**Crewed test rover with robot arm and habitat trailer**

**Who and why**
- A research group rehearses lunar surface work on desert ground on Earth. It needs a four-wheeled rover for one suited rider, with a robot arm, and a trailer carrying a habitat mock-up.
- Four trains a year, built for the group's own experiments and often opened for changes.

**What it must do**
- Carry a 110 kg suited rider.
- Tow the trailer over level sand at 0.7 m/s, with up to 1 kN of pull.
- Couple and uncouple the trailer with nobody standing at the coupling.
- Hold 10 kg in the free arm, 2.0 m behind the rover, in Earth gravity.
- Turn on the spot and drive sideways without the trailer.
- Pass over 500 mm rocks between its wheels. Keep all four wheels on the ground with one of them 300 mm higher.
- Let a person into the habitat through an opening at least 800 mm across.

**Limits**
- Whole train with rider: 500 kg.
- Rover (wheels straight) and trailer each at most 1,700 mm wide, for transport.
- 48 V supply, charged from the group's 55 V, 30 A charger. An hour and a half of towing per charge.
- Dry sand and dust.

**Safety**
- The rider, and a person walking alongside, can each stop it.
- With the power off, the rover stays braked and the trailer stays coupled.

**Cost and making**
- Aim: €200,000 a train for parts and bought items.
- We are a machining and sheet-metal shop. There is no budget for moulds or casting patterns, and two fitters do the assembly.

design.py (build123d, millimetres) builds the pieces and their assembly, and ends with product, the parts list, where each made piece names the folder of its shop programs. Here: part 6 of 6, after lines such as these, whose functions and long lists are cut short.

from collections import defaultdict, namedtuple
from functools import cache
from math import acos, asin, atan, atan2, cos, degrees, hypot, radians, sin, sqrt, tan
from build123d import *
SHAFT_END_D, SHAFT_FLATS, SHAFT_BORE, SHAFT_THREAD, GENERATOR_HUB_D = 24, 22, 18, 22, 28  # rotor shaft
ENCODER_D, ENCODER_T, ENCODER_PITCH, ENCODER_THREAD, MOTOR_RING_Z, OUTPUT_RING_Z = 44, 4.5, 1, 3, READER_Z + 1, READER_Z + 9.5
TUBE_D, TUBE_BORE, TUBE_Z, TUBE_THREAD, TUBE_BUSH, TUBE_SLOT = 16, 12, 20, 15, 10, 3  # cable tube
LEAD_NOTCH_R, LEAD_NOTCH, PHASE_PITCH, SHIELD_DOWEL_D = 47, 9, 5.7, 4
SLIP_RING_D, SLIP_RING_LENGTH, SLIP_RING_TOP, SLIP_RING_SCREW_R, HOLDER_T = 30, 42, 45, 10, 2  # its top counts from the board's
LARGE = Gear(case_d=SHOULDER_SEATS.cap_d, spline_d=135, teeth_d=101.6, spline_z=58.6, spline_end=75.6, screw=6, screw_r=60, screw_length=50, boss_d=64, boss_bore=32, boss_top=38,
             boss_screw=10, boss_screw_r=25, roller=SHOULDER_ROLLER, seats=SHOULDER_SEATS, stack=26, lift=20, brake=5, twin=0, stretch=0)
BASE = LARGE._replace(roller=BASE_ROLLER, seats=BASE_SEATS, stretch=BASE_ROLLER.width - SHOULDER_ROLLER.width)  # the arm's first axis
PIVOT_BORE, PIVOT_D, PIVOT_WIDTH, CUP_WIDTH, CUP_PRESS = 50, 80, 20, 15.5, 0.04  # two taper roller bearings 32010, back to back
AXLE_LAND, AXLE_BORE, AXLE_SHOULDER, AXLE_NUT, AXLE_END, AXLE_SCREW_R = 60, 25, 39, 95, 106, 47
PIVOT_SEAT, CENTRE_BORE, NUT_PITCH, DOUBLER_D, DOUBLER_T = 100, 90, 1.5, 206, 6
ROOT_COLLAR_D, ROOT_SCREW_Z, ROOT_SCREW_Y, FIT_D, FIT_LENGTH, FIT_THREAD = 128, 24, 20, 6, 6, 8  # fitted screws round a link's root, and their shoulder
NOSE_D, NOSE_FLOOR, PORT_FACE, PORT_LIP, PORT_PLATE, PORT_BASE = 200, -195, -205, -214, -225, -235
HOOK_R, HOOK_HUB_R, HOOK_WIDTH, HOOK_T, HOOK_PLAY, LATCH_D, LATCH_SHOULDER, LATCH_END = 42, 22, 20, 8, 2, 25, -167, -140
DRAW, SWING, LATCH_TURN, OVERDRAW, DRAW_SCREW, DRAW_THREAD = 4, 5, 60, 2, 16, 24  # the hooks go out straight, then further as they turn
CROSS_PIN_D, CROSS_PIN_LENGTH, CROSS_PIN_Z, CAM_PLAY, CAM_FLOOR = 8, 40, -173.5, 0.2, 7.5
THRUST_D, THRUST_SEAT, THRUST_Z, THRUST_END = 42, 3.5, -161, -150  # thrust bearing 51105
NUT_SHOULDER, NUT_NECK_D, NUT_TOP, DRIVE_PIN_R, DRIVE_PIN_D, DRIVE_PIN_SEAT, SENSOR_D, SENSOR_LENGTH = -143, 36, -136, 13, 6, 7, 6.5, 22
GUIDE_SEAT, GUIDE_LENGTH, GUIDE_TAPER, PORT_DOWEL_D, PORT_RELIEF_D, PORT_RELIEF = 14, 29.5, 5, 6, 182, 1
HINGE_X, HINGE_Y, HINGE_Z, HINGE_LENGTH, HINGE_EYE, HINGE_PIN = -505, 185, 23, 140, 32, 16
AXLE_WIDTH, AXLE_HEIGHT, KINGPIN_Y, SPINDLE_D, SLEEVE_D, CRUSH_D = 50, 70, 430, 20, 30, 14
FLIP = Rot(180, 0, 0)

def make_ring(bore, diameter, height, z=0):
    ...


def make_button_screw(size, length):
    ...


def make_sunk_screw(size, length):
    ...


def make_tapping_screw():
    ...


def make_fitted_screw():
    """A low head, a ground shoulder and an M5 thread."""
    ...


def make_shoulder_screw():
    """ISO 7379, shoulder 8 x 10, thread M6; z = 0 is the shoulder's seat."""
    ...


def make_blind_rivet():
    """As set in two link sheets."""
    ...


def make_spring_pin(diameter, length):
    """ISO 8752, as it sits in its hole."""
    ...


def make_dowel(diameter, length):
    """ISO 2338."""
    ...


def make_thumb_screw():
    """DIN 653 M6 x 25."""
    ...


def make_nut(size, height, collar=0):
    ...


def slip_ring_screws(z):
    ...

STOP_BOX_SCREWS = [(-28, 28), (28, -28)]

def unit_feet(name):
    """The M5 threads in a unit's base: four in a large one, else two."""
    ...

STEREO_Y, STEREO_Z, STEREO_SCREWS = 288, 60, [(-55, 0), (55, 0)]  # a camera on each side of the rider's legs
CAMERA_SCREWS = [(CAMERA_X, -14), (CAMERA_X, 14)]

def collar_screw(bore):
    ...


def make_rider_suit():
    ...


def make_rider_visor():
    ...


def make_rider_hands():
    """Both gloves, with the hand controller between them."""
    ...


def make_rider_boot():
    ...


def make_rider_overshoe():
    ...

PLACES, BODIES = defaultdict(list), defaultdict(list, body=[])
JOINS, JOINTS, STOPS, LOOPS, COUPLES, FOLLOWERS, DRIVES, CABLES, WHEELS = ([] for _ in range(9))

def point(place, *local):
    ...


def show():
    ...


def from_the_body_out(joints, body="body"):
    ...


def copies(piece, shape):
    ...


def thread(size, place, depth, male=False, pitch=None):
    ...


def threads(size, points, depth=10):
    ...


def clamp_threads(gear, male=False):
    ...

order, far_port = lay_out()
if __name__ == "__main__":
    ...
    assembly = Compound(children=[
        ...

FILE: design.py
        *copies("Button screw M4x10", make_button_screw(4, 10)),  # Button screw M4x10
        *copies("Button screw M5x8", make_button_screw(5, 8)),  # Button screw M5x8
        *copies("Button screw M5x10", make_button_screw(5, 10)),  # Button screw M5x10
        *copies("Button screw M5x12", make_button_screw(5, 12)),  # Button screw M5x12
        *copies("Button screw M6x12", make_button_screw(6, 12)),  # Button screw M6x12
        *copies("Sunk screw M8x25", make_sunk_screw(8, 25)),  # Sunk screw M8x25
        *copies("Fitted screw", make_fitted_screw()),  # Fitted screw
        *copies("Tapping screw", make_tapping_screw()),  # Tapping screw
        *copies("Shoulder screw", make_shoulder_screw()),  # Shoulder screw
        *copies("Thumb screw", make_thumb_screw()),  # Thumb screw
        *copies("Blind rivet", make_blind_rivet()),  # Blind rivet
        *copies("Dowel 4x10", make_dowel(SHIELD_DOWEL_D, 10)),  # Dowel 4x10
        *copies("Dowel 6x12", make_dowel(PORT_DOWEL_D, 12)),  # Dowel 6x12
        *copies("Cross pin", make_dowel(CROSS_PIN_D - 0.02, CROSS_PIN_LENGTH)),  # Cross pin
        *copies("Spring pin 6x80", make_spring_pin(6, 80)),  # Spring pin 6x80
        *copies("Latch sleeve", make_ring(12.2, 20, 10)),  # Latch sleeve
        *copies("Washer M5", make_ring(5.3, 10, 1)),  # Washer M5
        *copies("Washer M8", make_ring(8.4, 16, 1.6)),  # Washer M8
        *copies("Large washer M6", make_ring(6.4, 18, 1.6)),  # Large washer M6
        *copies("Lock nut M8", make_nut(8, 6.8, 2.4)),  # Lock nut M8
        *copies("Thin nut M12", make_nut(12, 6)),  # Thin nut M12
        *copies("Large washer M8", make_ring(8.4, 30, 2)),  # Large washer M8
        *copies("Rider suit", make_rider_suit()),  # Rider suit
        *copies("Rider visor", make_rider_visor()),  # Rider visor
        *copies("Rider hands", make_rider_hands()),  # Rider hands
        *copies("Rider boot", make_rider_boot()),  # Rider boot
        *copies("Rider overshoe", make_rider_overshoe()),  # Rider overshoe
    ])

    product = {
        "name": "Crewed lunar test rover with seven-axis towing arm and habitat trailer",
        "yearly": 4,
        "pieces": {
            "Bottom rail": {"folder": "bottom_rail", "material": "aluminium 6061-T6", "finish": "aluminium"},
            "Top rail": {"folder": "top_rail", "material": "aluminium 6061-T6", "finish": "aluminium"},
            "Bottom cross rail": {"folder": "bottom_cross_rail", "material": "aluminium 6061-T6", "finish": "aluminium"},
            "Top cross rail": {"folder": "top_cross_rail", "material": "aluminium 6061-T6", "finish": "aluminium"},
            "Corner post": {"folder": "corner_post", "material": "aluminium 6061-T6", "finish": "aluminium"},
            "Pivot plate": {"folder": "pivot_plate", "material": "aluminium 6061-T6", "finish": "aluminium"},
            "Pivot doubler": {"folder": "pivot_doubler", "material": "aluminium 7075-T6", "finish": "aluminium"},
            "Rear plate": {"folder": "rear_plate", "material": "aluminium 6061-T6", "finish": "aluminium"},
            "Gusset": {"folder": "gusset", "material": "aluminium 6061-T6", "finish": "aluminium"},
            "Keel": {"folder": "keel", "material": "aluminium 6061-T6", "finish": "aluminium"},
            "Stop fork": {"folder": "stop_fork", "material": "aluminium 6061-T6", "finish": "aluminium"},
            "Deck": {"folder": "deck", "material": "aluminium 6061-T6", "finish": "aluminium"},
            "Floor": {"folder": "floor", "material": "aluminium 6061-T6", "finish": "aluminium"},
            "Belly pan": {"folder": "belly_pan", "material": "aluminium 5052-H32", "finish": "aluminium"},
            "Front panel": {"folder": "front_panel", "material": "aluminium 5052-H32", "finish": "black paint"},
            "Radiator": {"folder": "radiator", "material": "aluminium 6063-T6", "finish": "black paint"},
            "Power board": {"folder": "power_board", "material": "FR4", "finish": "green plastic"},
            "Power cover": {"folder": "power_cover", "material": "PA12", "finish": "black plastic"},
            "Stub axle": {"folder": "stub_axle", "material": "aluminium 7075-T6", "finish": "aluminium"},
            "Stop pin": {"folder": "stop_pin", "material": "aluminium 7075-T6", "finish": "aluminium"},
            "Pivot barrel": {"folder": "pivot_barrel", "material": "aluminium 6061-T6", "finish": "aluminium"},
            "Rocker lever": {"folder": "rocker_lever", "material": "aluminium 6061-T6", "finish": "aluminium"},
            "Rocker centre": {"folder": "rocker_centre", "material": "aluminium 6061-T6", "finish": "aluminium"},
            "Pivot cap": {"folder": "pivot_cap", "material": "aluminium 6061-T6", "finish": "aluminium"},
            "Rocker beam": {"folder": "rocker_beam", "material": "aluminium 6061-T6", "finish": "#d5d9de paint"},
            "Rocker knuckle": {"folder": "rocker_knuckle", "material": "aluminium 6061-T6", "finish": "aluminium"},
            "Knuckle lid": {"folder": "knuckle_lid", "material": "aluminium 6061-T6", "finish": "aluminium"},
            "Averaging bar": {"folder": "averaging_bar", "material": "aluminium 7075-T6", "finish": "aluminium"},
            "Bar pin": {"folder": "bar_pin", "material": "stainless steel 304", "finish": "stainless steel"},
            "Link rod": {"folder": "link_rod", "material": "aluminium 7075-T6", "finish": "aluminium"},
            "Drive housing": {"folder": "drive_housing", "material": "aluminium 6061-T6", "finish": "aluminium"},
            "Arm housing": {"folder": "arm_housing", "material": "aluminium 6061-T6", "finish": "white paint"},
            "Roll housing": {"folder": "roll_housing", "material": "aluminium 6061-T6", "finish": "aluminium"},
            "Drive gear case": {"folder": "drive_gear_case", "material": "aluminium 6061-T6", "finish": "aluminium"},
            "Steering gear case": {"folder": "steering_gear_case", "material": "aluminium 6061-T6", "finish": "aluminium"},
            "Arm gear case": {"folder": "arm_gear_case", "material": "aluminium 6061-T6", "finish": "white paint"},
            "Roll gear case": {"folder": "roll_gear_case", "material": "aluminium 6061-T6", "finish": "white paint"},
            "Bearing cap": {"folder": "bearing_cap", "material": "aluminium 6061-T6", "finish": "dark grey paint"},
            "Output hub": {"folder": "output_hub", "material": "aluminium 7075-T6", "finish": "aluminium"},
            "Steering output hub": {"folder": "steering_output_hub", "material": "aluminium 7075-T6", "finish": "aluminium"},
            "Roll output hub": {"folder": "roll_output_hub", "material": "aluminium 7075-T6", "finish": "aluminium"},
            "Clamp ring": {"folder": "clamp_ring", "material": "alloy steel 42CrMo4", "finish": "blackened steel"},
            "Shoulder gear case": {"folder": "shoulder_gear_case", "material": "aluminium 7075-T6", "finish": "white paint"},
            "Base gear case": {"folder": "base_gear_case", "material": "aluminium 7075-T6", "finish": "white paint"},
            "Gear adapter": {"folder": "gear_adapter", "material": "aluminium 7075-T6", "finish": "white paint"},
            "Shoulder bearing cap": {"folder": "shoulder_bearing_cap", "material": "aluminium 7075-T6", "finish": "white paint"},
            "Base bearing cap": {"folder": "base_bearing_cap", "material": "aluminium 7075-T6", "finish": "white paint"},
            "Shoulder output hub": {"folder": "shoulder_output_hub", "material": "aluminium 7075-T6", "finish": "aluminium", "threads": clamp_threads(LARGE, male=True)},
            "Base output hub": {"folder": "base_output_hub", "material": "aluminium 7075-T6", "finish": "aluminium", "threads": clamp_threads(BASE, male=True)},
            "Shoulder clamp ring": {"folder": "shoulder_clamp_ring", "material": "alloy steel 42CrMo4", "finish": "nickel", "threads": clamp_threads(LARGE)},
            "Base clamp ring": {"folder": "base_clamp_ring", "material": "alloy steel 42CrMo4", "finish": "nickel", "threads": clamp_threads(BASE)},
            "Shoulder cable tube": {"folder": "shoulder_cable_tube", "material": "aluminium 6061-T6", "finish": "aluminium"},
            "Shoulder rotor shaft": {"folder": "shoulder_rotor_shaft", "material": "aluminium 7075-T6", "finish": "aluminium"},
            "Cable tube": {"folder": "cable_tube", "material": "aluminium 6061-T6", "finish": "aluminium"},
            "Rotor shaft": {"folder": "rotor_shaft", "material": "aluminium 7075-T6", "finish": "aluminium"},
            "End shield": {"folder": "end_shield", "material": "aluminium 6061-T6", "finish": "aluminium"},
            "Bearing retainer": {"folder": "bearing_retainer", "material": "aluminium 6061-T6", "finish": "aluminium"},
            "Driver board": {"folder": "driver_board", "material": "FR4", "finish": "green plastic"},
            "Heat plate": {"folder": "heat_plate", "material": "aluminium 6061-T6", "finish": "aluminium"},
            "Slip ring holder": {"folder": "slip_ring_holder", "material": "aluminium 5052-H32", "finish": "aluminium"},
            "Steering cap": {"folder": "steering_cap", "material": "aluminium 6061-T6", "finish": "aluminium"},
            "Steering cap lid": {"folder": "steering_cap_lid", "material": "aluminium 6061-T6", "finish": "aluminium"},
            "Arm cap": {"folder": "arm_cap", "material": "aluminium 6061-T6", "finish": "white paint"},
            "Arm cap lid": {"folder": "arm_cap_lid", "material": "aluminium 6061-T6", "finish": "white paint"},
            "Wheel drive cap": {"folder": "wheel_drive_cap", "material": "aluminium 6061-T6", "finish": "aluminium"},
            "Roll cap": {"folder": "roll_cap", "material": "aluminium 6061-T6", "finish": "aluminium"},
            "Elbow cap": {"folder": "elbow_cap", "material": "aluminium 6061-T6", "finish": "aluminium"},
            "Yoke": {"folder": "yoke", "material": "aluminium 6061-T6", "finish": "aluminium"},
            "Yoke cover": {"folder": "yoke_cover", "material": "aluminium 5052-H32", "finish": "aluminium"},
            "Thigh": {"folder": "thigh", "material": "aluminium 6061-T6", "finish": "aluminium"},
            "Shin": {"folder": "shin", "material": "aluminium 6061-T6", "finish": "aluminium"},
            "Leg foot": {"folder": "leg_foot", "material": "aluminium 6061-T6", "finish": "aluminium"},
            "Wheel flange": {"folder": "wheel_flange", "material": "aluminium 7075-T6", "finish": "aluminium"},
            "Wheel bell": {"folder": "wheel_bell", "material": "aluminium 6061-T6", "finish": "black paint"},
            "Wheel disc": {"folder": "wheel_disc", "material": "aluminium 6061-T6", "finish": "black paint"},
            "Outer rim half": {"folder": "outer_rim_half", "material": "aluminium 5052-H32", "finish": "aluminium"},
            "Inner rim half": {"folder": "inner_rim_half", "material": "aluminium 5052-H32", "finish": "aluminium"},
            "Link side": {"folder": "link_side", "material": "aluminium 5052-H32", "finish": "white paint"},
            "Link cover": {"folder": "link_cover", "material": "aluminium 5052-H32", "finish": "white paint"},
            "Link plug": {"folder": "link_plug", "material": "aluminium 6061-T6", "finish": "aluminium"},
            "Elbow knuckle": {"folder": "elbow_knuckle", "material": "aluminium 6061-T6", "finish": "aluminium"},
            "Elbow upper top shell": {"folder": "elbow_upper_top_shell", "material": "PA12", "finish": "white plastic"},
            "Elbow upper bottom shell": {"folder": "elbow_upper_bottom_shell", "material": "PA12", "finish": "white plastic"},
            "Elbow lower top shell": {"folder": "elbow_lower_top_shell", "material": "PA12", "finish": "white plastic"},
            "Elbow lower bottom shell": {"folder": "elbow_lower_bottom_shell", "material": "PA12", "finish": "white plastic"},
            "Elbow lid": {"folder": "elbow_lid", "material": "PA12", "finish": "white plastic"},
            "Elbow hood": {"folder": "elbow_hood", "material": "PA12", "finish": "black plastic"},
            "Pod cap": {"folder": "pod_cap", "material": "PA12", "finish": "black plastic"},
            "Grapple drum": {"folder": "grapple_drum", "material": "aluminium 6061-T6", "finish": "white paint"},
            "Grapple nose": {"folder": "grapple_nose", "material": "aluminium 6061-T6", "finish": "black paint"},
            "Guide pin": {"folder": "guide_pin", "material": "stainless steel 304", "finish": "stainless steel"},
            "Latch": {"folder": "latch", "material": "alloy steel 42CrMo4", "finish": "blackened steel", "threads": [thread(DRAW_SCREW, Pos(0, 0, LATCH_END), DRAW_THREAD, male=True)]},
            "Latch collar": {"folder": "latch_collar", "material": "alloy steel 42CrMo4", "finish": "blackened steel"},
            "Draw nut": {"folder": "draw_nut", "material": "alloy steel 42CrMo4", "finish": "blackened steel", "threads": [thread(DRAW_SCREW, Pos(0, 0, NUT_TOP), NUT_TOP - THRUST_Z + 1)]},
            "Latch housing": {"folder": "latch_housing", "material": "aluminium 6061-T6", "finish": "aluminium"},
            "Grapple board": {"folder": "grapple_board", "material": "FR4", "finish": "green plastic"},
            "Camera ear": {"folder": "camera_ear", "material": "aluminium 6061-T6", "finish": "white paint"},
            "Port": {"folder": "port", "material": "aluminium 6061-T6", "finish": "aluminium"},
            "Skin panel": {"folder": "skin_panel", "material": "aluminium 5052-H32", "finish": "aluminium"},
            "Stringer": {"folder": "stringer", "material": "aluminium 6061-T6", "finish": "aluminium"},
            "Ring half": {"folder": "ring_half", "material": "aluminium 5052-H32", "finish": "aluminium"},
            "Ring splice": {"folder": "ring_splice", "material": "aluminium 6061-T6", "finish": "aluminium"},
            "Ring cleat": {"folder": "ring_cleat", "material": "aluminium 6061-T6", "finish": "aluminium"},
            "Collar panel": {"folder": "collar_panel", "material": "aluminium 5052-H32", "finish": "aluminium"},
            "Collar strap": {"folder": "collar_strap", "material": "aluminium 6061-T6", "finish": "aluminium"},
            "Hatch frame": {"folder": "hatch_frame", "material": "aluminium 6061-T6", "finish": "aluminium"},
            "End plate": {"folder": "end_plate", "material": "aluminium 5052-H32", "finish": "aluminium"},
            "Hatch": {"folder": "hatch", "material": "aluminium 6061-T6", "finish": "aluminium"},
            "Hatch gasket": {"folder": "hatch_gasket", "material": "foam", "finish": "black rubber"},
            "Hatch brace": {"folder": "hatch_brace", "material": "aluminium 6061-T6", "finish": "aluminium"},
            "Hatch rib": {"folder": "hatch_rib", "material": "aluminium 6061-T6", "finish": "aluminium"},
            "Hinge plate": {"folder": "hinge_plate", "material": "aluminium 6061-T6", "finish": "aluminium"},
            "Hinge pad": {"folder": "hinge_pad", "material": "aluminium 6061-T6", "finish": "aluminium"},
            "Hinge leaf": {"folder": "hinge_leaf", "material": "aluminium 6061-T6", "finish": "aluminium"},
            "Hinge rod": {"folder": "hinge_rod", "material": "stainless steel 304", "finish": "stainless steel"},
            "Latch plate": {"folder": "latch_plate", "material": "aluminium 6061-T6", "finish": "aluminium"},
            "Latch bar": {"folder": "latch_bar", "material": "stainless steel 304", "finish": "stainless steel"},
            "Latch shaft": {"folder": "latch_shaft", "material": "stainless steel 304", "finish": "stainless steel"},
            "Keeper": {"folder": "keeper", "material": "aluminium 7075-T6", "finish": "aluminium"},
            "Handle": {"folder": "handle", "material": "stainless steel 304", "finish": "stainless steel"},
            "Trolley rail": {"folder": "trolley_rail", "material": "aluminium 6063-T6", "finish": "aluminium"},
            "Cradle post": {"folder": "cradle_post", "material": "aluminium 6063-T6", "finish": "aluminium"},
            "Cradle bracket": {"folder": "cradle_bracket", "material": "aluminium 5052-H32", "finish": "aluminium"},
            "Cradle bar": {"folder": "cradle_bar", "material": "aluminium 6061-T6", "finish": "black paint"},
            "Stop angle": {"folder": "stop_angle", "material": "aluminium 6063-T6", "finish": "aluminium"},
            "Axle beam": {"folder": "axle_beam", "material": "mild steel S235", "finish": "black paint"},
            "Kingpin sleeve": {"folder": "kingpin_sleeve", "material": "mild steel S235", "finish": "black paint"},
            "Steering sleeve": {"folder": "steering_sleeve", "material": "mild steel S235", "finish": "black paint"},
            "Crush tube": {"folder": "crush_tube", "material": "mild steel S235", "finish": "black paint"},
            "Spindle block": {"folder": "spindle_block", "material": "mild steel S235", "finish": "black paint"},
            "Kingpin": {"folder": "kingpin", "material": "structural steel S355", "finish": "black paint"},
            "Spindle": {"folder": "spindle", "material": "structural steel S355", "finish": "black paint"},
            "Steering arm": {"folder": "steering_arm", "material": "mild steel S235", "finish": "black paint"},
            "Stop peg": {"folder": "stop_peg", "material": "structural steel S355", "finish": "black paint"},
            "Tie rod": {"folder": "tie_rod", "material": "mild steel S235", "finish": "black paint"},
            "Damper lug": {"folder": "damper_lug", "material": "mild steel S235", "finish": "black paint"},
            "Damper post": {"folder": "damper_post", "material": "mild steel S235", "finish": "black paint"},
            "Wheel motor stator": {"bought": "frameless torque motor 85 x 23, bore 51, 2.4 N m, 48 V 16 A 2500 rpm winding, with thermistor", "material": "laminated silicon steel", "finish": "copper", "grams": 464},
            "Wheel motor rotor": {"bought": "frameless torque motor 85 x 23, bore 51, 2.4 N m, 48 V 16 A 2500 rpm winding, with thermistor", "material": "steel ring with neodymium magnets", "finish": "nickel", "grams": 191},
            "Joint motor stator": {"bought": "frameless torque motor 85 x 23, bore 51, 2.4 N m, peak 6.7 N m, 48 V 10.5 A, with thermistor", "material": "laminated silicon steel", "finish": "copper", "grams": 464},
            "Joint motor rotor": {"bought": "frameless torque motor 85 x 23, bore 51, 2.4 N m, peak 6.7 N m, 48 V 10.5 A, with thermistor", "material": "steel ring with neodymium magnets", "finish": "nickel", "grams": 191},
            "Shoulder motor stator": {"bought": "frameless torque motor 85 x 26, bore 51, 2.7 N m, peak 7.6 N m, 48 V 10.5 A, with thermistor", "material": "laminated silicon steel", "finish": "copper", "grams": 505},
            "Shoulder motor rotor": {"bought": "frameless torque motor 85 x 26, bore 51, 2.7 N m, peak 7.6 N m, 48 V 10.5 A, with thermistor", "material": "steel ring with neodymium magnets", "finish": "nickel", "grams": 213},
            "Wheel circular spline": {"bought": "strain wave reducer, high-torque cup component set 32, 100 to 1, 178 N m, input bore 24", "material": "cast iron", "finish": "grey steel", "grams": 445},
            "Wheel flexspline": {"bought": "strain wave reducer, high-torque cup component set 32, 100 to 1, 178 N m, input bore 24", "material": "alloy steel", "finish": "bright steel", "grams": 178},
            "Wheel wave generator": {"bought": "strain wave reducer, high-torque cup component set 32, 100 to 1, 178 N m, input bore 24", "material": "bearing steel", "finish": "bright steel", "grams": 267},
            "Joint circular spline": {"bought": "strain wave reducer, high-torque cup component set 32, 160 to 1, 178 N m, input bore 24", "material": "cast iron", "finish": "grey steel", "grams": 445},
            "Joint flexspline": {"bought": "strain wave reducer, high-torque cup component set 32, 160 to 1, 178 N m, input bore 24", "material": "alloy steel", "finish": "bright steel", "grams": 178},
            "Joint wave generator": {"bought": "strain wave reducer, high-torque cup component set 32, 160 to 1, 178 N m, input bore 24", "material": "bearing steel", "finish": "bright steel", "grams": 267},
            "Shoulder circular spline": {"bought": "strain wave reducer, high-torque cup component set 40, 160 to 1, 382 N m, input bore 24", "material": "cast iron", "finish": "grey steel", "grams": 850},
            "Shoulder flexspline": {"bought": "strain wave reducer, high-torque cup component set 40, 160 to 1, 382 N m, input bore 24", "material": "alloy steel", "finish": "bright steel", "grams": 340},
            "Shoulder wave generator": {"bought": "strain wave reducer, high-torque cup component set 40, 160 to 1, 382 N m, input bore 24", "material": "bearing steel", "finish": "bright steel", "grams": 510},
            "Output bearing outer ring": {"bought": "crossed roller bearing 60 x 90 x 13, split outer ring, 24.3 kN", "material": "bearing steel", "finish": "ground steel", "grams": 173},
            "Output bearing inner ring": {"bought": "crossed roller bearing 60 x 90 x 13, split outer ring, 24.3 kN", "material": "bearing steel", "finish": "ground steel", "grams": 127},
            "Steering output bearing outer ring": {"bought": "crossed roller bearing 60 x 90 x 13, split outer ring, 24.3 kN, one of a matched pair", "material": "bearing steel", "finish": "ground steel", "grams": 173},
            "Steering output bearing inner ring": {"bought": "crossed roller bearing 60 x 90 x 13, split outer ring, 24.3 kN, one of a matched pair", "material": "bearing steel", "finish": "ground steel", "grams": 127},
            "Bearing shim": {"bought": "laminated peel shim 60 x 70 x 0.8", "material": "stainless steel 304", "finish": "stainless steel", "grams": 4},
            "Roll output bearing outer ring": {"bought": "taper roller bearing 32912, 60 x 85 x 17, 75 kN static", "material": "bearing steel", "finish": "ground steel", "grams": 85},
            "Roll output bearing inner ring": {"bought": "taper roller bearing 32912, 60 x 85 x 17, 75 kN static", "material": "bearing steel", "finish": "ground steel", "grams": 205},
            "Shoulder output bearing outer ring": {"bought": "crossed roller bearing 80 x 120 x 16, split outer ring, 42.1 kN", "material": "bearing steel", "finish": "ground steel", "grams": 402},
            "Shoulder output bearing inner ring": {"bought": "crossed roller bearing 80 x 120 x 16, split outer ring, 42.1 kN", "material": "bearing steel", "finish": "ground steel", "grams": 298},

            "Base output bearing outer ring": {"bought": "crossed roller bearing 100 x 150 x 20, split outer ring, 50.9 kN", "material": "bearing steel", "finish": "ground steel", "grams": 832},
            "Base output bearing inner ring": {"bought": "crossed roller bearing 100 x 150 x 20, split outer ring, 50.9 kN", "material": "bearing steel", "finish": "ground steel", "grams": 618},
            "Shoulder shaft seal": {"bought": "radial shaft seal 90 x 110 x 8, double lip, NBR", "material": "rubber NBR", "finish": "black rubber", "grams": 38},
            "Base shaft seal": {"bought": "radial shaft seal 110 x 130 x 8, double lip, NBR", "material": "rubber NBR", "finish": "black rubber", "grams": 46},
            "Rotor bearing outer ring": {"bought": "BEARING 6805"},
            "Rotor bearing inner ring": {"bought": "BEARING 6805"},
            "Shaft seal": {"bought": "radial shaft seal 70 x 85 x 8, double lip, NBR", "material": "rubber NBR", "finish": "black rubber", "grams": 22},
            "Input seal": {"bought": "radial shaft seal G 28 x 35 x 4, NBR", "material": "rubber NBR", "finish": "black rubber", "grams": 1.3},
            "Tube seal": {"bought": "radial shaft seal G 16 x 24 x 3, NBR", "material": "rubber NBR", "finish": "black rubber", "grams": 0.8},
            "Tube bush": {"bought": "plain bush 16 x 18 x 10, plastic", "material": "filled pa6 with solid lubricant", "finish": "dark grey plastic", "grams": 0.8},
            "Cap O-ring": {"bought": "ORING 104.7x1.5"},
            "Brake body": {"bought": "spring-applied slim brake 3.2 N m, 24 V to release, 7 V to hold, bore 24, 71 x 19, with friction flange", "material": "mild steel S235", "finish": "zinc steel", "grams": 355},
            "Brake disc": {"bought": "spring-applied slim brake 3.2 N m, 24 V to release, 7 V to hold, bore 24, 71 x 19, with friction flange", "material": "steel hub, disc with linings", "finish": "dark grey steel", "grams": 45},
            "Shoulder brake body": {"bought": "spring-applied slim brake 6.4 N m, two discs, 24 V to release, 7 V to hold, bore 24, 71 x 24, with friction flange", "material": "mild steel S235", "finish": "zinc steel", "grams": 420},
            "Shoulder brake disc": {"bought": "spring-applied slim brake 6.4 N m, two discs, 24 V to release, 7 V to hold, bore 24, 71 x 24, with friction flange", "material": "steel hub, disc with linings", "finish": "dark grey steel", "grams": 85},
            "Encoder reader": {"bought": "dual absolute magnetic encoder reader 70 x 12, 19 bit, 5 V", "material": "aluminium, glass-epoxy board", "finish": "green plastic", "grams": 42},
            "Motor encoder ring": {"bought": "magnetic encoder ring 44, hub threaded M22 x 1", "material": "stainless steel", "finish": "steel", "grams": 32, "threads": [thread(SHAFT_THREAD, Pos(0, 0, ENCODER_T), ENCODER_THREAD, pitch=ENCODER_PITCH)]},
            "Output encoder ring": {"bought": "magnetic encoder ring 44, hub threaded M15 x 1", "material": "stainless steel", "finish": "steel", "grams": 37, "threads": [thread(TUBE_THREAD, Pos(0, 0, ENCODER_T), ENCODER_THREAD, pitch=ENCODER_PITCH)]},
            "Slip ring case": {"bought": "capsule slip ring 30 x 42, 48 V, two rings of 30 A and four of 3 A", "material": "aluminium", "finish": "black paint", "grams": 62, "threads": [thread(3, place, 6) for place in slip_ring_screws(SLIP_RING_TOP)]},
            "Slip ring rotor": {"bought": "capsule slip ring 30 x 42, 48 V, two rings of 30 A and four of 3 A", "material": "brass rings in epoxy", "finish": "black plastic", "grams": 22},
            "Gap pad": {"bought": "self-adhesive thermal gap pad 20 x 44 x 3.5, 5 W/mK", "material": "silicone", "finish": "grey rubber", "grams": 8},
            "Spacer 17": {"bought": "aluminium hexagon standoff M3 x 17, male and female, 5.5 across flats", "material": "aluminium", "finish": "aluminium", "grams": 1.2, "threads": [thread(3, Pos(), 6, male=True), thread(3, Pos(0, 0, 17), 6)]},
            "Spacer 35": {"bought": "aluminium hexagon standoff M3 x 35, male and female, 5.5 across flats", "material": "aluminium", "finish": "aluminium", "grams": 2.5, "threads": [thread(3, Pos(), 6, male=True), thread(3, Pos(0, 0, 35), 6)]},
            "Spacer 40": {"bought": "aluminium hexagon standoff M3 x 40, male and female, 5.5 across flats", "material": "aluminium", "finish": "aluminium", "grams": 2.8, "threads": [thread(3, Pos(), 6, male=True), thread(3, Pos(0, 0, 40), 6)]},
            "Spacer 45": {"bought": "aluminium hexagon standoff M3 x 45, male and female, 5.5 across flats", "material": "aluminium", "finish": "aluminium", "grams": 3.2, "threads": [thread(3, Pos(), 6, male=True), thread(3, Pos(0, 0, 45), 6)]},
            "Spacer 10": {"bought": "aluminium round spacer M3 x 10, plain, outside 6", "material": "aluminium", "finish": "aluminium", "grams": 0.55},
            "Tyre": {"bought": "car tyre 175/45 R19, 640 x 185", "material": "rubber", "finish": "black rubber", "grams": 7400},
            "Tyre valve": {"bought": "snap-in tyre valve TR412, hole 11.3", "material": "rubber EPDM", "finish": "black rubber", "grams": 7},
            "Grommet": {"bought": "rubber grommet for a 12 mm hole, 12 x 8, 3 mm panel", "material": "rubber", "finish": "black rubber", "grams": 1.03, "flexible": True},
            "Cover grommet": {"bought": "rubber membrane grommet for a 20 mm hole, cables 3 to 8, 3 mm panel", "material": "rubber", "finish": "black rubber", "grams": 2.7, "flexible": True},
            "Gland": {"bought": "GLAND M12"},
            "Bus plug": {"bought": "blind-mate D-sub plug 7W2, float mounted, 48 V, two 40 A and five signal crimp contacts", "material": "tinned steel shell, PBT insert", "finish": "nickel", "grams": 14},
            "Bus socket": {"bought": "blind-mate D-sub socket 7W2, float mounted, 48 V, two 40 A and five signal crimp contacts", "material": "tinned steel shell, PBT insert", "finish": "nickel", "grams": 16},
            "Pivot bearing outer ring": {"bought": "taper roller bearing 32010 X, 50 x 80 x 20, 88 kN static", "material": "bearing steel", "finish": "steel", "grams": 115},
            "Pivot bearing inner ring": {"bought": "taper roller bearing 32010 X, 50 x 80 x 20, 88 kN static", "material": "bearing steel", "finish": "steel", "grams": 255},
            "Pivot seal": {"bought": "radial shaft seal 60 x 80 x 8, double lip, NBR", "material": "rubber NBR", "finish": "black rubber", "grams": 25},
            "Pivot nut": {"bought": "self-locking slotted shaft nut KM10, M50 x 1.5", "material": "steel", "finish": "steel", "grams": 140, "threads": [thread(PIVOT_BORE, Pos(0, 0, AXLE_END - AXLE_NUT), AXLE_END - AXLE_NUT, pitch=NUT_PITCH)]},
            "Rod end eye": {"bought": "high-misalignment rod end M12, male, bore 12, 19 kN", "material": "zinc steel", "finish": "zinc steel", "grams": 85, "threads": [thread(12, Pos(0, 0, -21), 33, male=True)]},
            "Rod end ball": {"bought": "high-misalignment rod end M12, male, bore 12, 19 kN", "material": "bearing steel", "finish": "chrome", "grams": 45},
            "Flanged bush": {"bought": "flanged plain bush 20 x 23 x 11.5, flange 30, plastic", "material": "filled pa6 with solid lubricant", "finish": "dark grey plastic", "grams": 2.3},
            "Latch bush": {"bought": "flanged plain bush 25 x 28 x 11.5, flange 35, plastic", "material": "filled pa6 with solid lubricant", "finish": "dark grey plastic", "grams": 2.8},
            "Eye bolt": {"bought": "eye bolt DIN580 M16, 700 kg, stainless A2", "material": "stainless steel 304", "finish": "stainless steel", "grams": 273, "threads": [thread(16, Pos(), 27, male=True)]},
            "Battery": {"bought": "lithium battery pack 48 V 2.5 kWh, 100 A, 150 A for 10 s, with protection circuit, thermistors and charge input", "material": "aluminium case", "finish": "#77797a paint", "grams": 22000, "threads": threads(5, unit_feet("Battery"))},
            "Charge socket": {"bought": "charge socket 55 V 30 A in a box, fused, with dust cap", "material": "PA6-GF30", "finish": "black plastic", "grams": 120, "threads": threads(5, unit_feet("Charge socket"))},
            "Main computer": {"bought": "fanless vehicle computer 12 V 45 W, with five CAN channels", "material": "aluminium", "finish": "black paint", "grams": 2600, "threads": threads(5, unit_feet("Main computer"))},
            "Radio": {"bought": "mesh radio 12 V 10 W, with whip aerial", "material": "aluminium", "finish": "black paint", "grams": 400, "threads": threads(5, unit_feet("Radio"))},
            "Converter 24 V": {"bought": "DC converter 48 V to 24 V, 100 W, fused", "material": "aluminium", "finish": "aluminium", "grams": 650, "threads": threads(5, unit_feet("Converter 24 V"))},
            "Converter 12 V": {"bought": "DC converter 48 V to 12 V, 100 W, fused", "material": "aluminium", "finish": "aluminium", "grams": 480, "threads": threads(5, unit_feet("Converter 12 V"))},
            "Contactor": {"bought": "sealed DC contactor 48 V 150 A, coil 24 V", "material": "PA6-GF30", "finish": "grey plastic", "grams": 430, "threads": threads(5, unit_feet("Contactor"))},
            "Precharge relay": {"bought": "precharge relay 48 V with 22 ohm resistor, coil 24 V", "material": "PA6-GF30", "finish": "black plastic", "grams": 130, "threads": threads(5, unit_feet("Precharge relay"))},
            "Braking resistor": {"bought": "aluminium-housed braking resistor 2.2 ohm 500 W, with thermal cut-out", "material": "aluminium", "finish": "aluminium", "grams": 950, "threads": threads(5, unit_feet("Braking resistor"))},
            "Main fuse": {"bought": "fuse 80 A 58 V in holder", "material": "PA6-GF30", "finish": "black plastic", "grams": 110, "threads": threads(5, unit_feet("Main fuse"))},
            "Control fuse": {"bought": "fuse 10 A 58 V in holder", "material": "PA6-GF30", "finish": "black plastic", "grams": 40, "threads": threads(5, unit_feet("Control fuse"))},
            "Isolator": {"bought": "battery isolator switch 48 V 200 A", "material": "PA6-GF30", "finish": "red plastic", "grams": 200, "threads": threads(5, unit_feet("Isolator"))},
            "Safety relay": {"bought": "two-channel safety relay 24 V, contacts 48 V 6 A, with contactor monitoring and a delayed output", "material": "PA6-GF30", "finish": "dark grey plastic", "grams": 300, "threads": threads(5, unit_feet("Safety relay"))},
            "Stop receiver": {"bought": "wireless emergency stop receiver 24 V, 2 NC, with whip aerial", "material": "PA6-GF30", "finish": "black plastic", "grams": 180, "threads": threads(5, unit_feet("Stop receiver"))},
            "Inertial unit": {"bought": "inertial measurement unit 5 V, IP67", "material": "aluminium", "finish": "black paint", "grams": 75, "threads": threads(5, unit_feet("Inertial unit"))},
            "Stereo camera": {"bought": "stereo camera 130 x 32 x 30, USB 5 V", "material": "aluminium", "finish": "black paint", "grams": 150, "threads": threads(5, STEREO_SCREWS, -10)},
            "Stop box": {"bought": "emergency stop station, 2 NC, 24 V, 80 x 80 x 72", "material": "aluminium", "finish": "light grey paint", "grams": 380, "threads": threads(5, STOP_BOX_SCREWS) + [thread(12, FLIP, 10, pitch=1.5)]},
            "Stop button": {"bought": "emergency stop station, 2 NC, 24 V, 80 x 80 x 72", "material": "PA6", "finish": "#8c1c1c plastic", "grams": 25},
            "Arm computer": {"bought": "single-board computer 48 V 4 W in case, fused, with CAN and radio", "material": "aluminium", "finish": "aluminium", "grams": 140},
            "Aerial": {"bought": "stub aerial 2.4 GHz, 75 long", "material": "ABS", "finish": "black plastic", "grams": 10},
            "Vent plug": {"bought": "membrane vent plug, hole 6.5", "material": "PA6", "finish": "black plastic", "grams": 1},
            "Warning tag": {"bought": "self-adhesive warning flag", "material": "PVC", "finish": "#7a1f1a plastic", "grams": 4},
            "Latch servo": {"bought": "strain wave servo actuator size 17, 100 to 1, 24 N m, peak 54 N m, 48 V 3 A, with brake, encoders and CAN driver", "material": "aluminium case", "finish": "black paint", "grams": 950},
            "Latch servo output": {"bought": "strain wave servo actuator size 17, 100 to 1, 24 N m, peak 54 N m, 48 V 3 A, with brake, encoders and CAN driver", "material": "steel", "finish": "steel", "grams": 90},
            "Latch sensor": {"bought": "inductive proximity sensor 6.5 x 22, flush, 2 mm, 12 V", "material": "stainless steel 304", "finish": "stainless steel", "grams": 5},
            "Thrust bearing seat": {"bought": "thrust ball bearing 51105, 25 x 42 x 11, 37 kN static", "material": "bearing steel", "finish": "steel", "grams": 21},
            "Thrust bearing runner": {"bought": "thrust ball bearing 51105, 25 x 42 x 11, 37 kN static", "material": "bearing steel", "finish": "steel", "grams": 38},
            "Sprung contact block": {"bought": "flanged docking connector, 8 sprung pins and 2 pilots, 48 V 40 A", "material": "PBT-GF30", "finish": "black plastic", "grams": 28},
            "Contact pad block": {"bought": "flanged docking connector, 8 pads and 2 pilots, 48 V 40 A", "material": "PBT-GF30", "finish": "black plastic", "grams": 28},
            "Grapple camera": {"bought": "sealed machine-vision camera 12 V 3 W with radio link, 55 x 58 x 112", "material": "aluminium", "finish": "black paint", "grams": 320, "threads": threads(5, CAMERA_SCREWS, -10)},
            "Trolley rim": {"bought": "pneumatic turf wheel 16 x 6.50-8, 420 x 160, bushed bore 20, 250 kg", "material": "mild steel S235", "finish": "#d4d9e0 paint", "grams": 2100},
            "Trolley tyre": {"bought": "pneumatic turf wheel 16 x 6.50-8, 420 x 160, bushed bore 20, 250 kg", "material": "rubber", "finish": "black rubber", "grams": 2900},
            "Damper tube": {"bought": "self-centring steering damper 36 x 426, stroke 160, 6 N s/mm, spring 30 to 60 N, eyes 8", "material": "steel tube with oil", "finish": "black paint", "grams": 900},
            "Damper rod": {"bought": "self-centring steering damper 36 x 426, stroke 160, 6 N s/mm, spring 30 to 60 N, eyes 8", "material": "steel", "finish": "chrome", "grams": 270},
            "Corner bracket": {"bought": "cast corner bracket 50 x 50 x 40 for slotted profile, holes 9", "material": "aluminium A380", "finish": "aluminium", "grams": 78},
            "Shaft collar 20": {"bought": "slit clamping shaft collar 20 x 40 x 15", "material": "steel", "finish": "blackened steel", "grams": 100, "threads": [thread(5, collar_screw(SPINDLE_D) * Pos(0, 0, -4.8), 10)]},
            "Shaft collar 16": {"bought": "slit clamping shaft collar 16 x 34 x 13", "material": "stainless steel 304", "finish": "stainless steel", "grams": 62, "threads": [thread(5, collar_screw(HINGE_PIN) * Pos(0, 0, -4.8), 9)]},
            "Cap screw M3x16": {"bought": "ISO4762 M3x16", "finish": "zinc steel"},
            "Cap screw M3x40": {"bought": "ISO4762 M3x40", "finish": "zinc steel"},
            "Cap screw M3x45": {"bought": "ISO4762 M3x45", "finish": "zinc steel"},
            "Cap screw M4x30": {"bought": "ISO4762 M4x30", "finish": "zinc steel"},
            "Cap screw M5x5": {"bought": "ISO4762 M5x5", "finish": "zinc steel"},
            "Cap screw M5x12": {"bought": "ISO4762 M5x12", "finish": "zinc steel"},
            "Cap screw M5x16": {"bought": "ISO4762 M5x16", "finish": "zinc steel"},
            "Cap screw M5x20": {"bought": "ISO4762 M5x20", "finish": "zinc steel"},
            "Cap screw M5x30": {"bought": "ISO4762 M5x30", "finish": "zinc steel"},
            "Cap screw M5x35": {"bought": "ISO4762 M5x35", "finish": "zinc steel"},
            "Cap screw M5x70": {"bought": "ISO4762 M5x70", "finish": "zinc steel"},
            "Cap screw M5x90": {"bought": "ISO4762 M5x90", "finish": "zinc steel"},
            "Cap screw M5x100": {"bought": "ISO4762 M5x100", "finish": "zinc steel"},
            "Cap screw M6x16": {"bought": "ISO4762 M6x16", "finish": "zinc steel"},
            "Cap screw M6x20": {"bought": "ISO4762 M6x20", "finish": "zinc steel"},
            "Cap screw M6x25": {"bought": "ISO4762 M6x25", "finish": "zinc steel"},
            "Cap screw M6x50": {"bought": "ISO4762 M6x50", "finish": "zinc steel"},
            "Cap screw M6x100": {"bought": "ISO4762 M6x100", "finish": "zinc steel"},
            "Cap screw M8x20": {"bought": "ISO4762 M8x20", "finish": "zinc steel"},
            "Cap screw M8x25": {"bought": "ISO4762 M8x25", "finish": "zinc steel"},
            "Cap screw M8x40": {"bought": "ISO4762 M8x40", "finish": "zinc steel"},
            "Cap screw M8x80": {"bought": "ISO4762 M8x80", "finish": "zinc steel"},
            "Cap screw M8x90": {"bought": "ISO4762 M8x90", "finish": "zinc steel"},
            "Cap screw M8x100": {"bought": "ISO4762 M8x100", "finish": "zinc steel"},
            "Cap screw M10x25": {"bought": "ISO4762 M10x25", "finish": "zinc steel"},
            "Cap screw M12x30": {"bought": "ISO4762 M12x30", "finish": "zinc steel"},
            "Cap screw M12x45": {"bought": "ISO4762 M12x45", "finish": "zinc steel"},
            "Button screw M3x6": {"bought": "ISO7380 M3x6", "finish": "stainless steel"},
            "Button screw M3x10": {"bought": "ISO7380 M3x10", "finish": "stainless steel"},
            "Button screw M4x10": {"bought": "ISO7380 M4x10", "finish": "stainless steel"},
            "Button screw M5x8": {"bought": "ISO7380 M5x8", "finish": "stainless steel"},
            "Button screw M5x10": {"bought": "ISO7380 M5x10", "finish": "stainless steel"},
            "Button screw M5x12": {"bought": "ISO7380 M5x12", "finish": "stainless steel"},
            "Button screw M6x12": {"bought": "ISO7380 M6x12", "finish": "stainless steel"},
            "Sunk screw M8x25": {"bought": "ISO10642 M8x25", "finish": "zinc steel"},
            "Fitted screw": {"bought": "low-head shoulder screw 6 f9 x 6, M5", "material": "stainless steel 304", "finish": "stainless steel", "grams": 4, "threads": [thread(5, Pos(0, 0, -FIT_LENGTH), FIT_THREAD, male=True)]},
            "Tapping screw": {"bought": "TAPPING 3.5x16"},
            "Shoulder screw": {"bought": "shoulder screw 8 x 10, M6, ISO 7379, 12.9", "material": "alloy steel 12.9", "finish": "blackened steel", "grams": 11.1, "threads": [thread(6, Pos(0, 0, -2.6), 8.4, male=True)]},
            "Thumb screw": {"bought": "knurled thumb screw DIN 653 M6 x 25, with a locking patch", "material": "stainless steel 304", "finish": "stainless steel", "grams": 23, "threads": [thread(6, Pos(), 25, male=True)]},
            "Blind rivet": {"bought": "stainless blind rivet 3.2 x 8, dome, grip 3 to 5", "material": "stainless steel 304", "finish": "stainless steel", "grams": 0.8, "set": True},
            "Dowel 4x10": {"bought": "ISO2338 4x10"},
            "Dowel 6x12": {"bought": "ISO2338 6x12"},
            "Cross pin": {"bought": "hardened dowel pin 8 x 40, h8", "material": "bearing steel 100Cr6", "finish": "ground steel", "grams": 15.7},
            "Spring pin 6x80": {"bought": "spring pin 6 x 80, heavy, ISO 8752", "material": "spring steel", "finish": "steel", "grams": 10.5},
            "Latch sleeve": {"bought": "nylon spacer sleeve 12.2 x 20 x 10", "material": "PA6", "finish": "black plastic", "grams": 2.2},
            "Washer M5": {"bought": "ISO7089 M5"},
            "Washer M8": {"bought": "ISO7089 M8"},
            "Large washer M6": {"bought": "large washer M6, 6.4 x 18 x 1.6", "material": "stainless steel 304", "finish": "stainless steel", "grams": 2.8},
            "Lock nut M8": {"bought": "ISO7040 M8"},
            "Thin nut M12": {"bought": "ISO4035 M12"},
            "Large washer M8": {"bought": "large washer M8, 8.4 x 30 x 2", "material": "stainless steel 304", "finish": "stainless steel", "grams": 10},
            "Rider suit": {"bought": "suited rider with hand controller, 110 kg", "material": "fabric", "finish": "white paint", "grams": 105000, "prop": True},
            "Rider visor": {"bought": "suited rider with hand controller, 110 kg", "material": "PC", "finish": "brass", "grams": 600, "prop": True},
            "Rider hands": {"bought": "suited rider with hand controller, 110 kg", "material": "fabric", "finish": "dark grey paint", "grams": 1400, "prop": True},
            "Rider boot": {"bought": "suited rider with hand controller, 110 kg", "material": "fabric", "finish": "light grey paint", "grams": 1200, "prop": True},
            "Rider overshoe": {"bought": "suited rider with hand controller, 110 kg", "material": "PC", "finish": "#4aa3b5 plastic", "grams": 300, "prop": True},
        },
        "bodies": dict(BODIES),
        "joins": JOINS,
        "joints": from_the_body_out(JOINTS),
        "stops": STOPS,
        "loops": LOOPS,
        "couples": COUPLES,
        "followers": FOLLOWERS,
        "drives": DRIVES,
        "tools": [{"on": "Grapple nose-2", "at": point(far_port, 0, 0, PORT_FACE), "payload_kg": 10}],  # stretched level on Earth, it takes axes 1 to 4 over their rating, but under their peak
        "rolls": {"along": [1, 0, 0], "wheels": WHEELS},
        "carries": [{"on": ["Deck-1"], "newtons": 1100}],
        # Rails
        #   48 V 80 A: battery, main fuse, isolator, two contactors in series with a precharge relay across the second, power board;
        #     its five 30 A outlets feed four corners and the arm. From 57.5 V its chopper burns braking energy in the braking resistor.
        #   RUN, 48 V 5 A: from the 10 A control fuse through two contacts of the safety relay to the power board, where each outlet has a 2 A fuse of its own;
        #     it alone feeds all brakes, gate drivers and driver logic.
        #   24 V 4 A: converter behind the isolator and the control fuse, for safety relay, stop receiver, precharge relay and the contactors' coils.
        #   12 V 8 A: converter behind the same fuse, for main computer and radio; the computer's USB ports give 5 V to both stereo cameras and the inertial unit.
        #   Charging, 55 V 30 A: from the socket in the left bay to the battery's own charge input.
        # One hybrid cable (48 V and return in 4 mm2, RUN and a CAN pair) runs from each outlet from driver board to driver board: in at a joint's neck, out through
        # its slip ring and hollow shaft to the plug in its hub, which mates as the next joint is coupled. Each outlet is a CAN bus of its own; a switch on its last board ends it.
        # In each of the fifteen actuators that board drives the motor (three red leads, 30 A for a few seconds), pulses the brake down to 24 V,
        # then 7 V, and reads both encoders at 5 V; the motor's encoder commutates it, and the twist between the two gives the joint's torque.
        # It reads the winding's thermistor (white lead) and its own, and closes the brake at 120 and 90 C. The wheels are held back when a joint of the towing arm
        # passes its rating, and stop at 1 kN of pull; on slopes the arm is set in line with the pull.
        # In each grapple a board of its own feeds the latch servo (48 V 7.5 A fuse, RUN, CAN) and gives camera and latch sensor 12 V; sprung contacts take the bus through the port.
        # These, and the pads of the rover's port, are dead until the pilot contacts close. The servo swings the hooks with 4 N m at most;
        # a grapple counts as locked only when its sensor sees the cross pin and the servo reaches 24 N m within half a turn of its place.
        # The two contacts of the stop button lie in series with those of the stop receiver, whose sender is the rider's hand controller. Either makes the safety relay
        # open RUN and both contactors: the bridges lose their gate supply and the brakes close, whatever the motors feed back into the 48 V.
        "cables": CABLES,
        "order": order,
        # The seats of the fitted screws are reamed through sheet and collar at once, with the riveted link on its roll joint; the two then stay a pair
        "tolerances": {"together": [[sheet, collar] for sheet in ("Link cover", "Link side") for collar in ("Roll gear case", "Roll housing")]},
        "show": show(),
        "spec": {"grams": 500000, "volts": 48,
                 "loads": [{"on": "Grapple nose-2", "newtons": 1000, "way": [-1, 0, 0], "at": point(far_port, 0, 0, PORT_FACE)}]},  # the greatest pull
    }
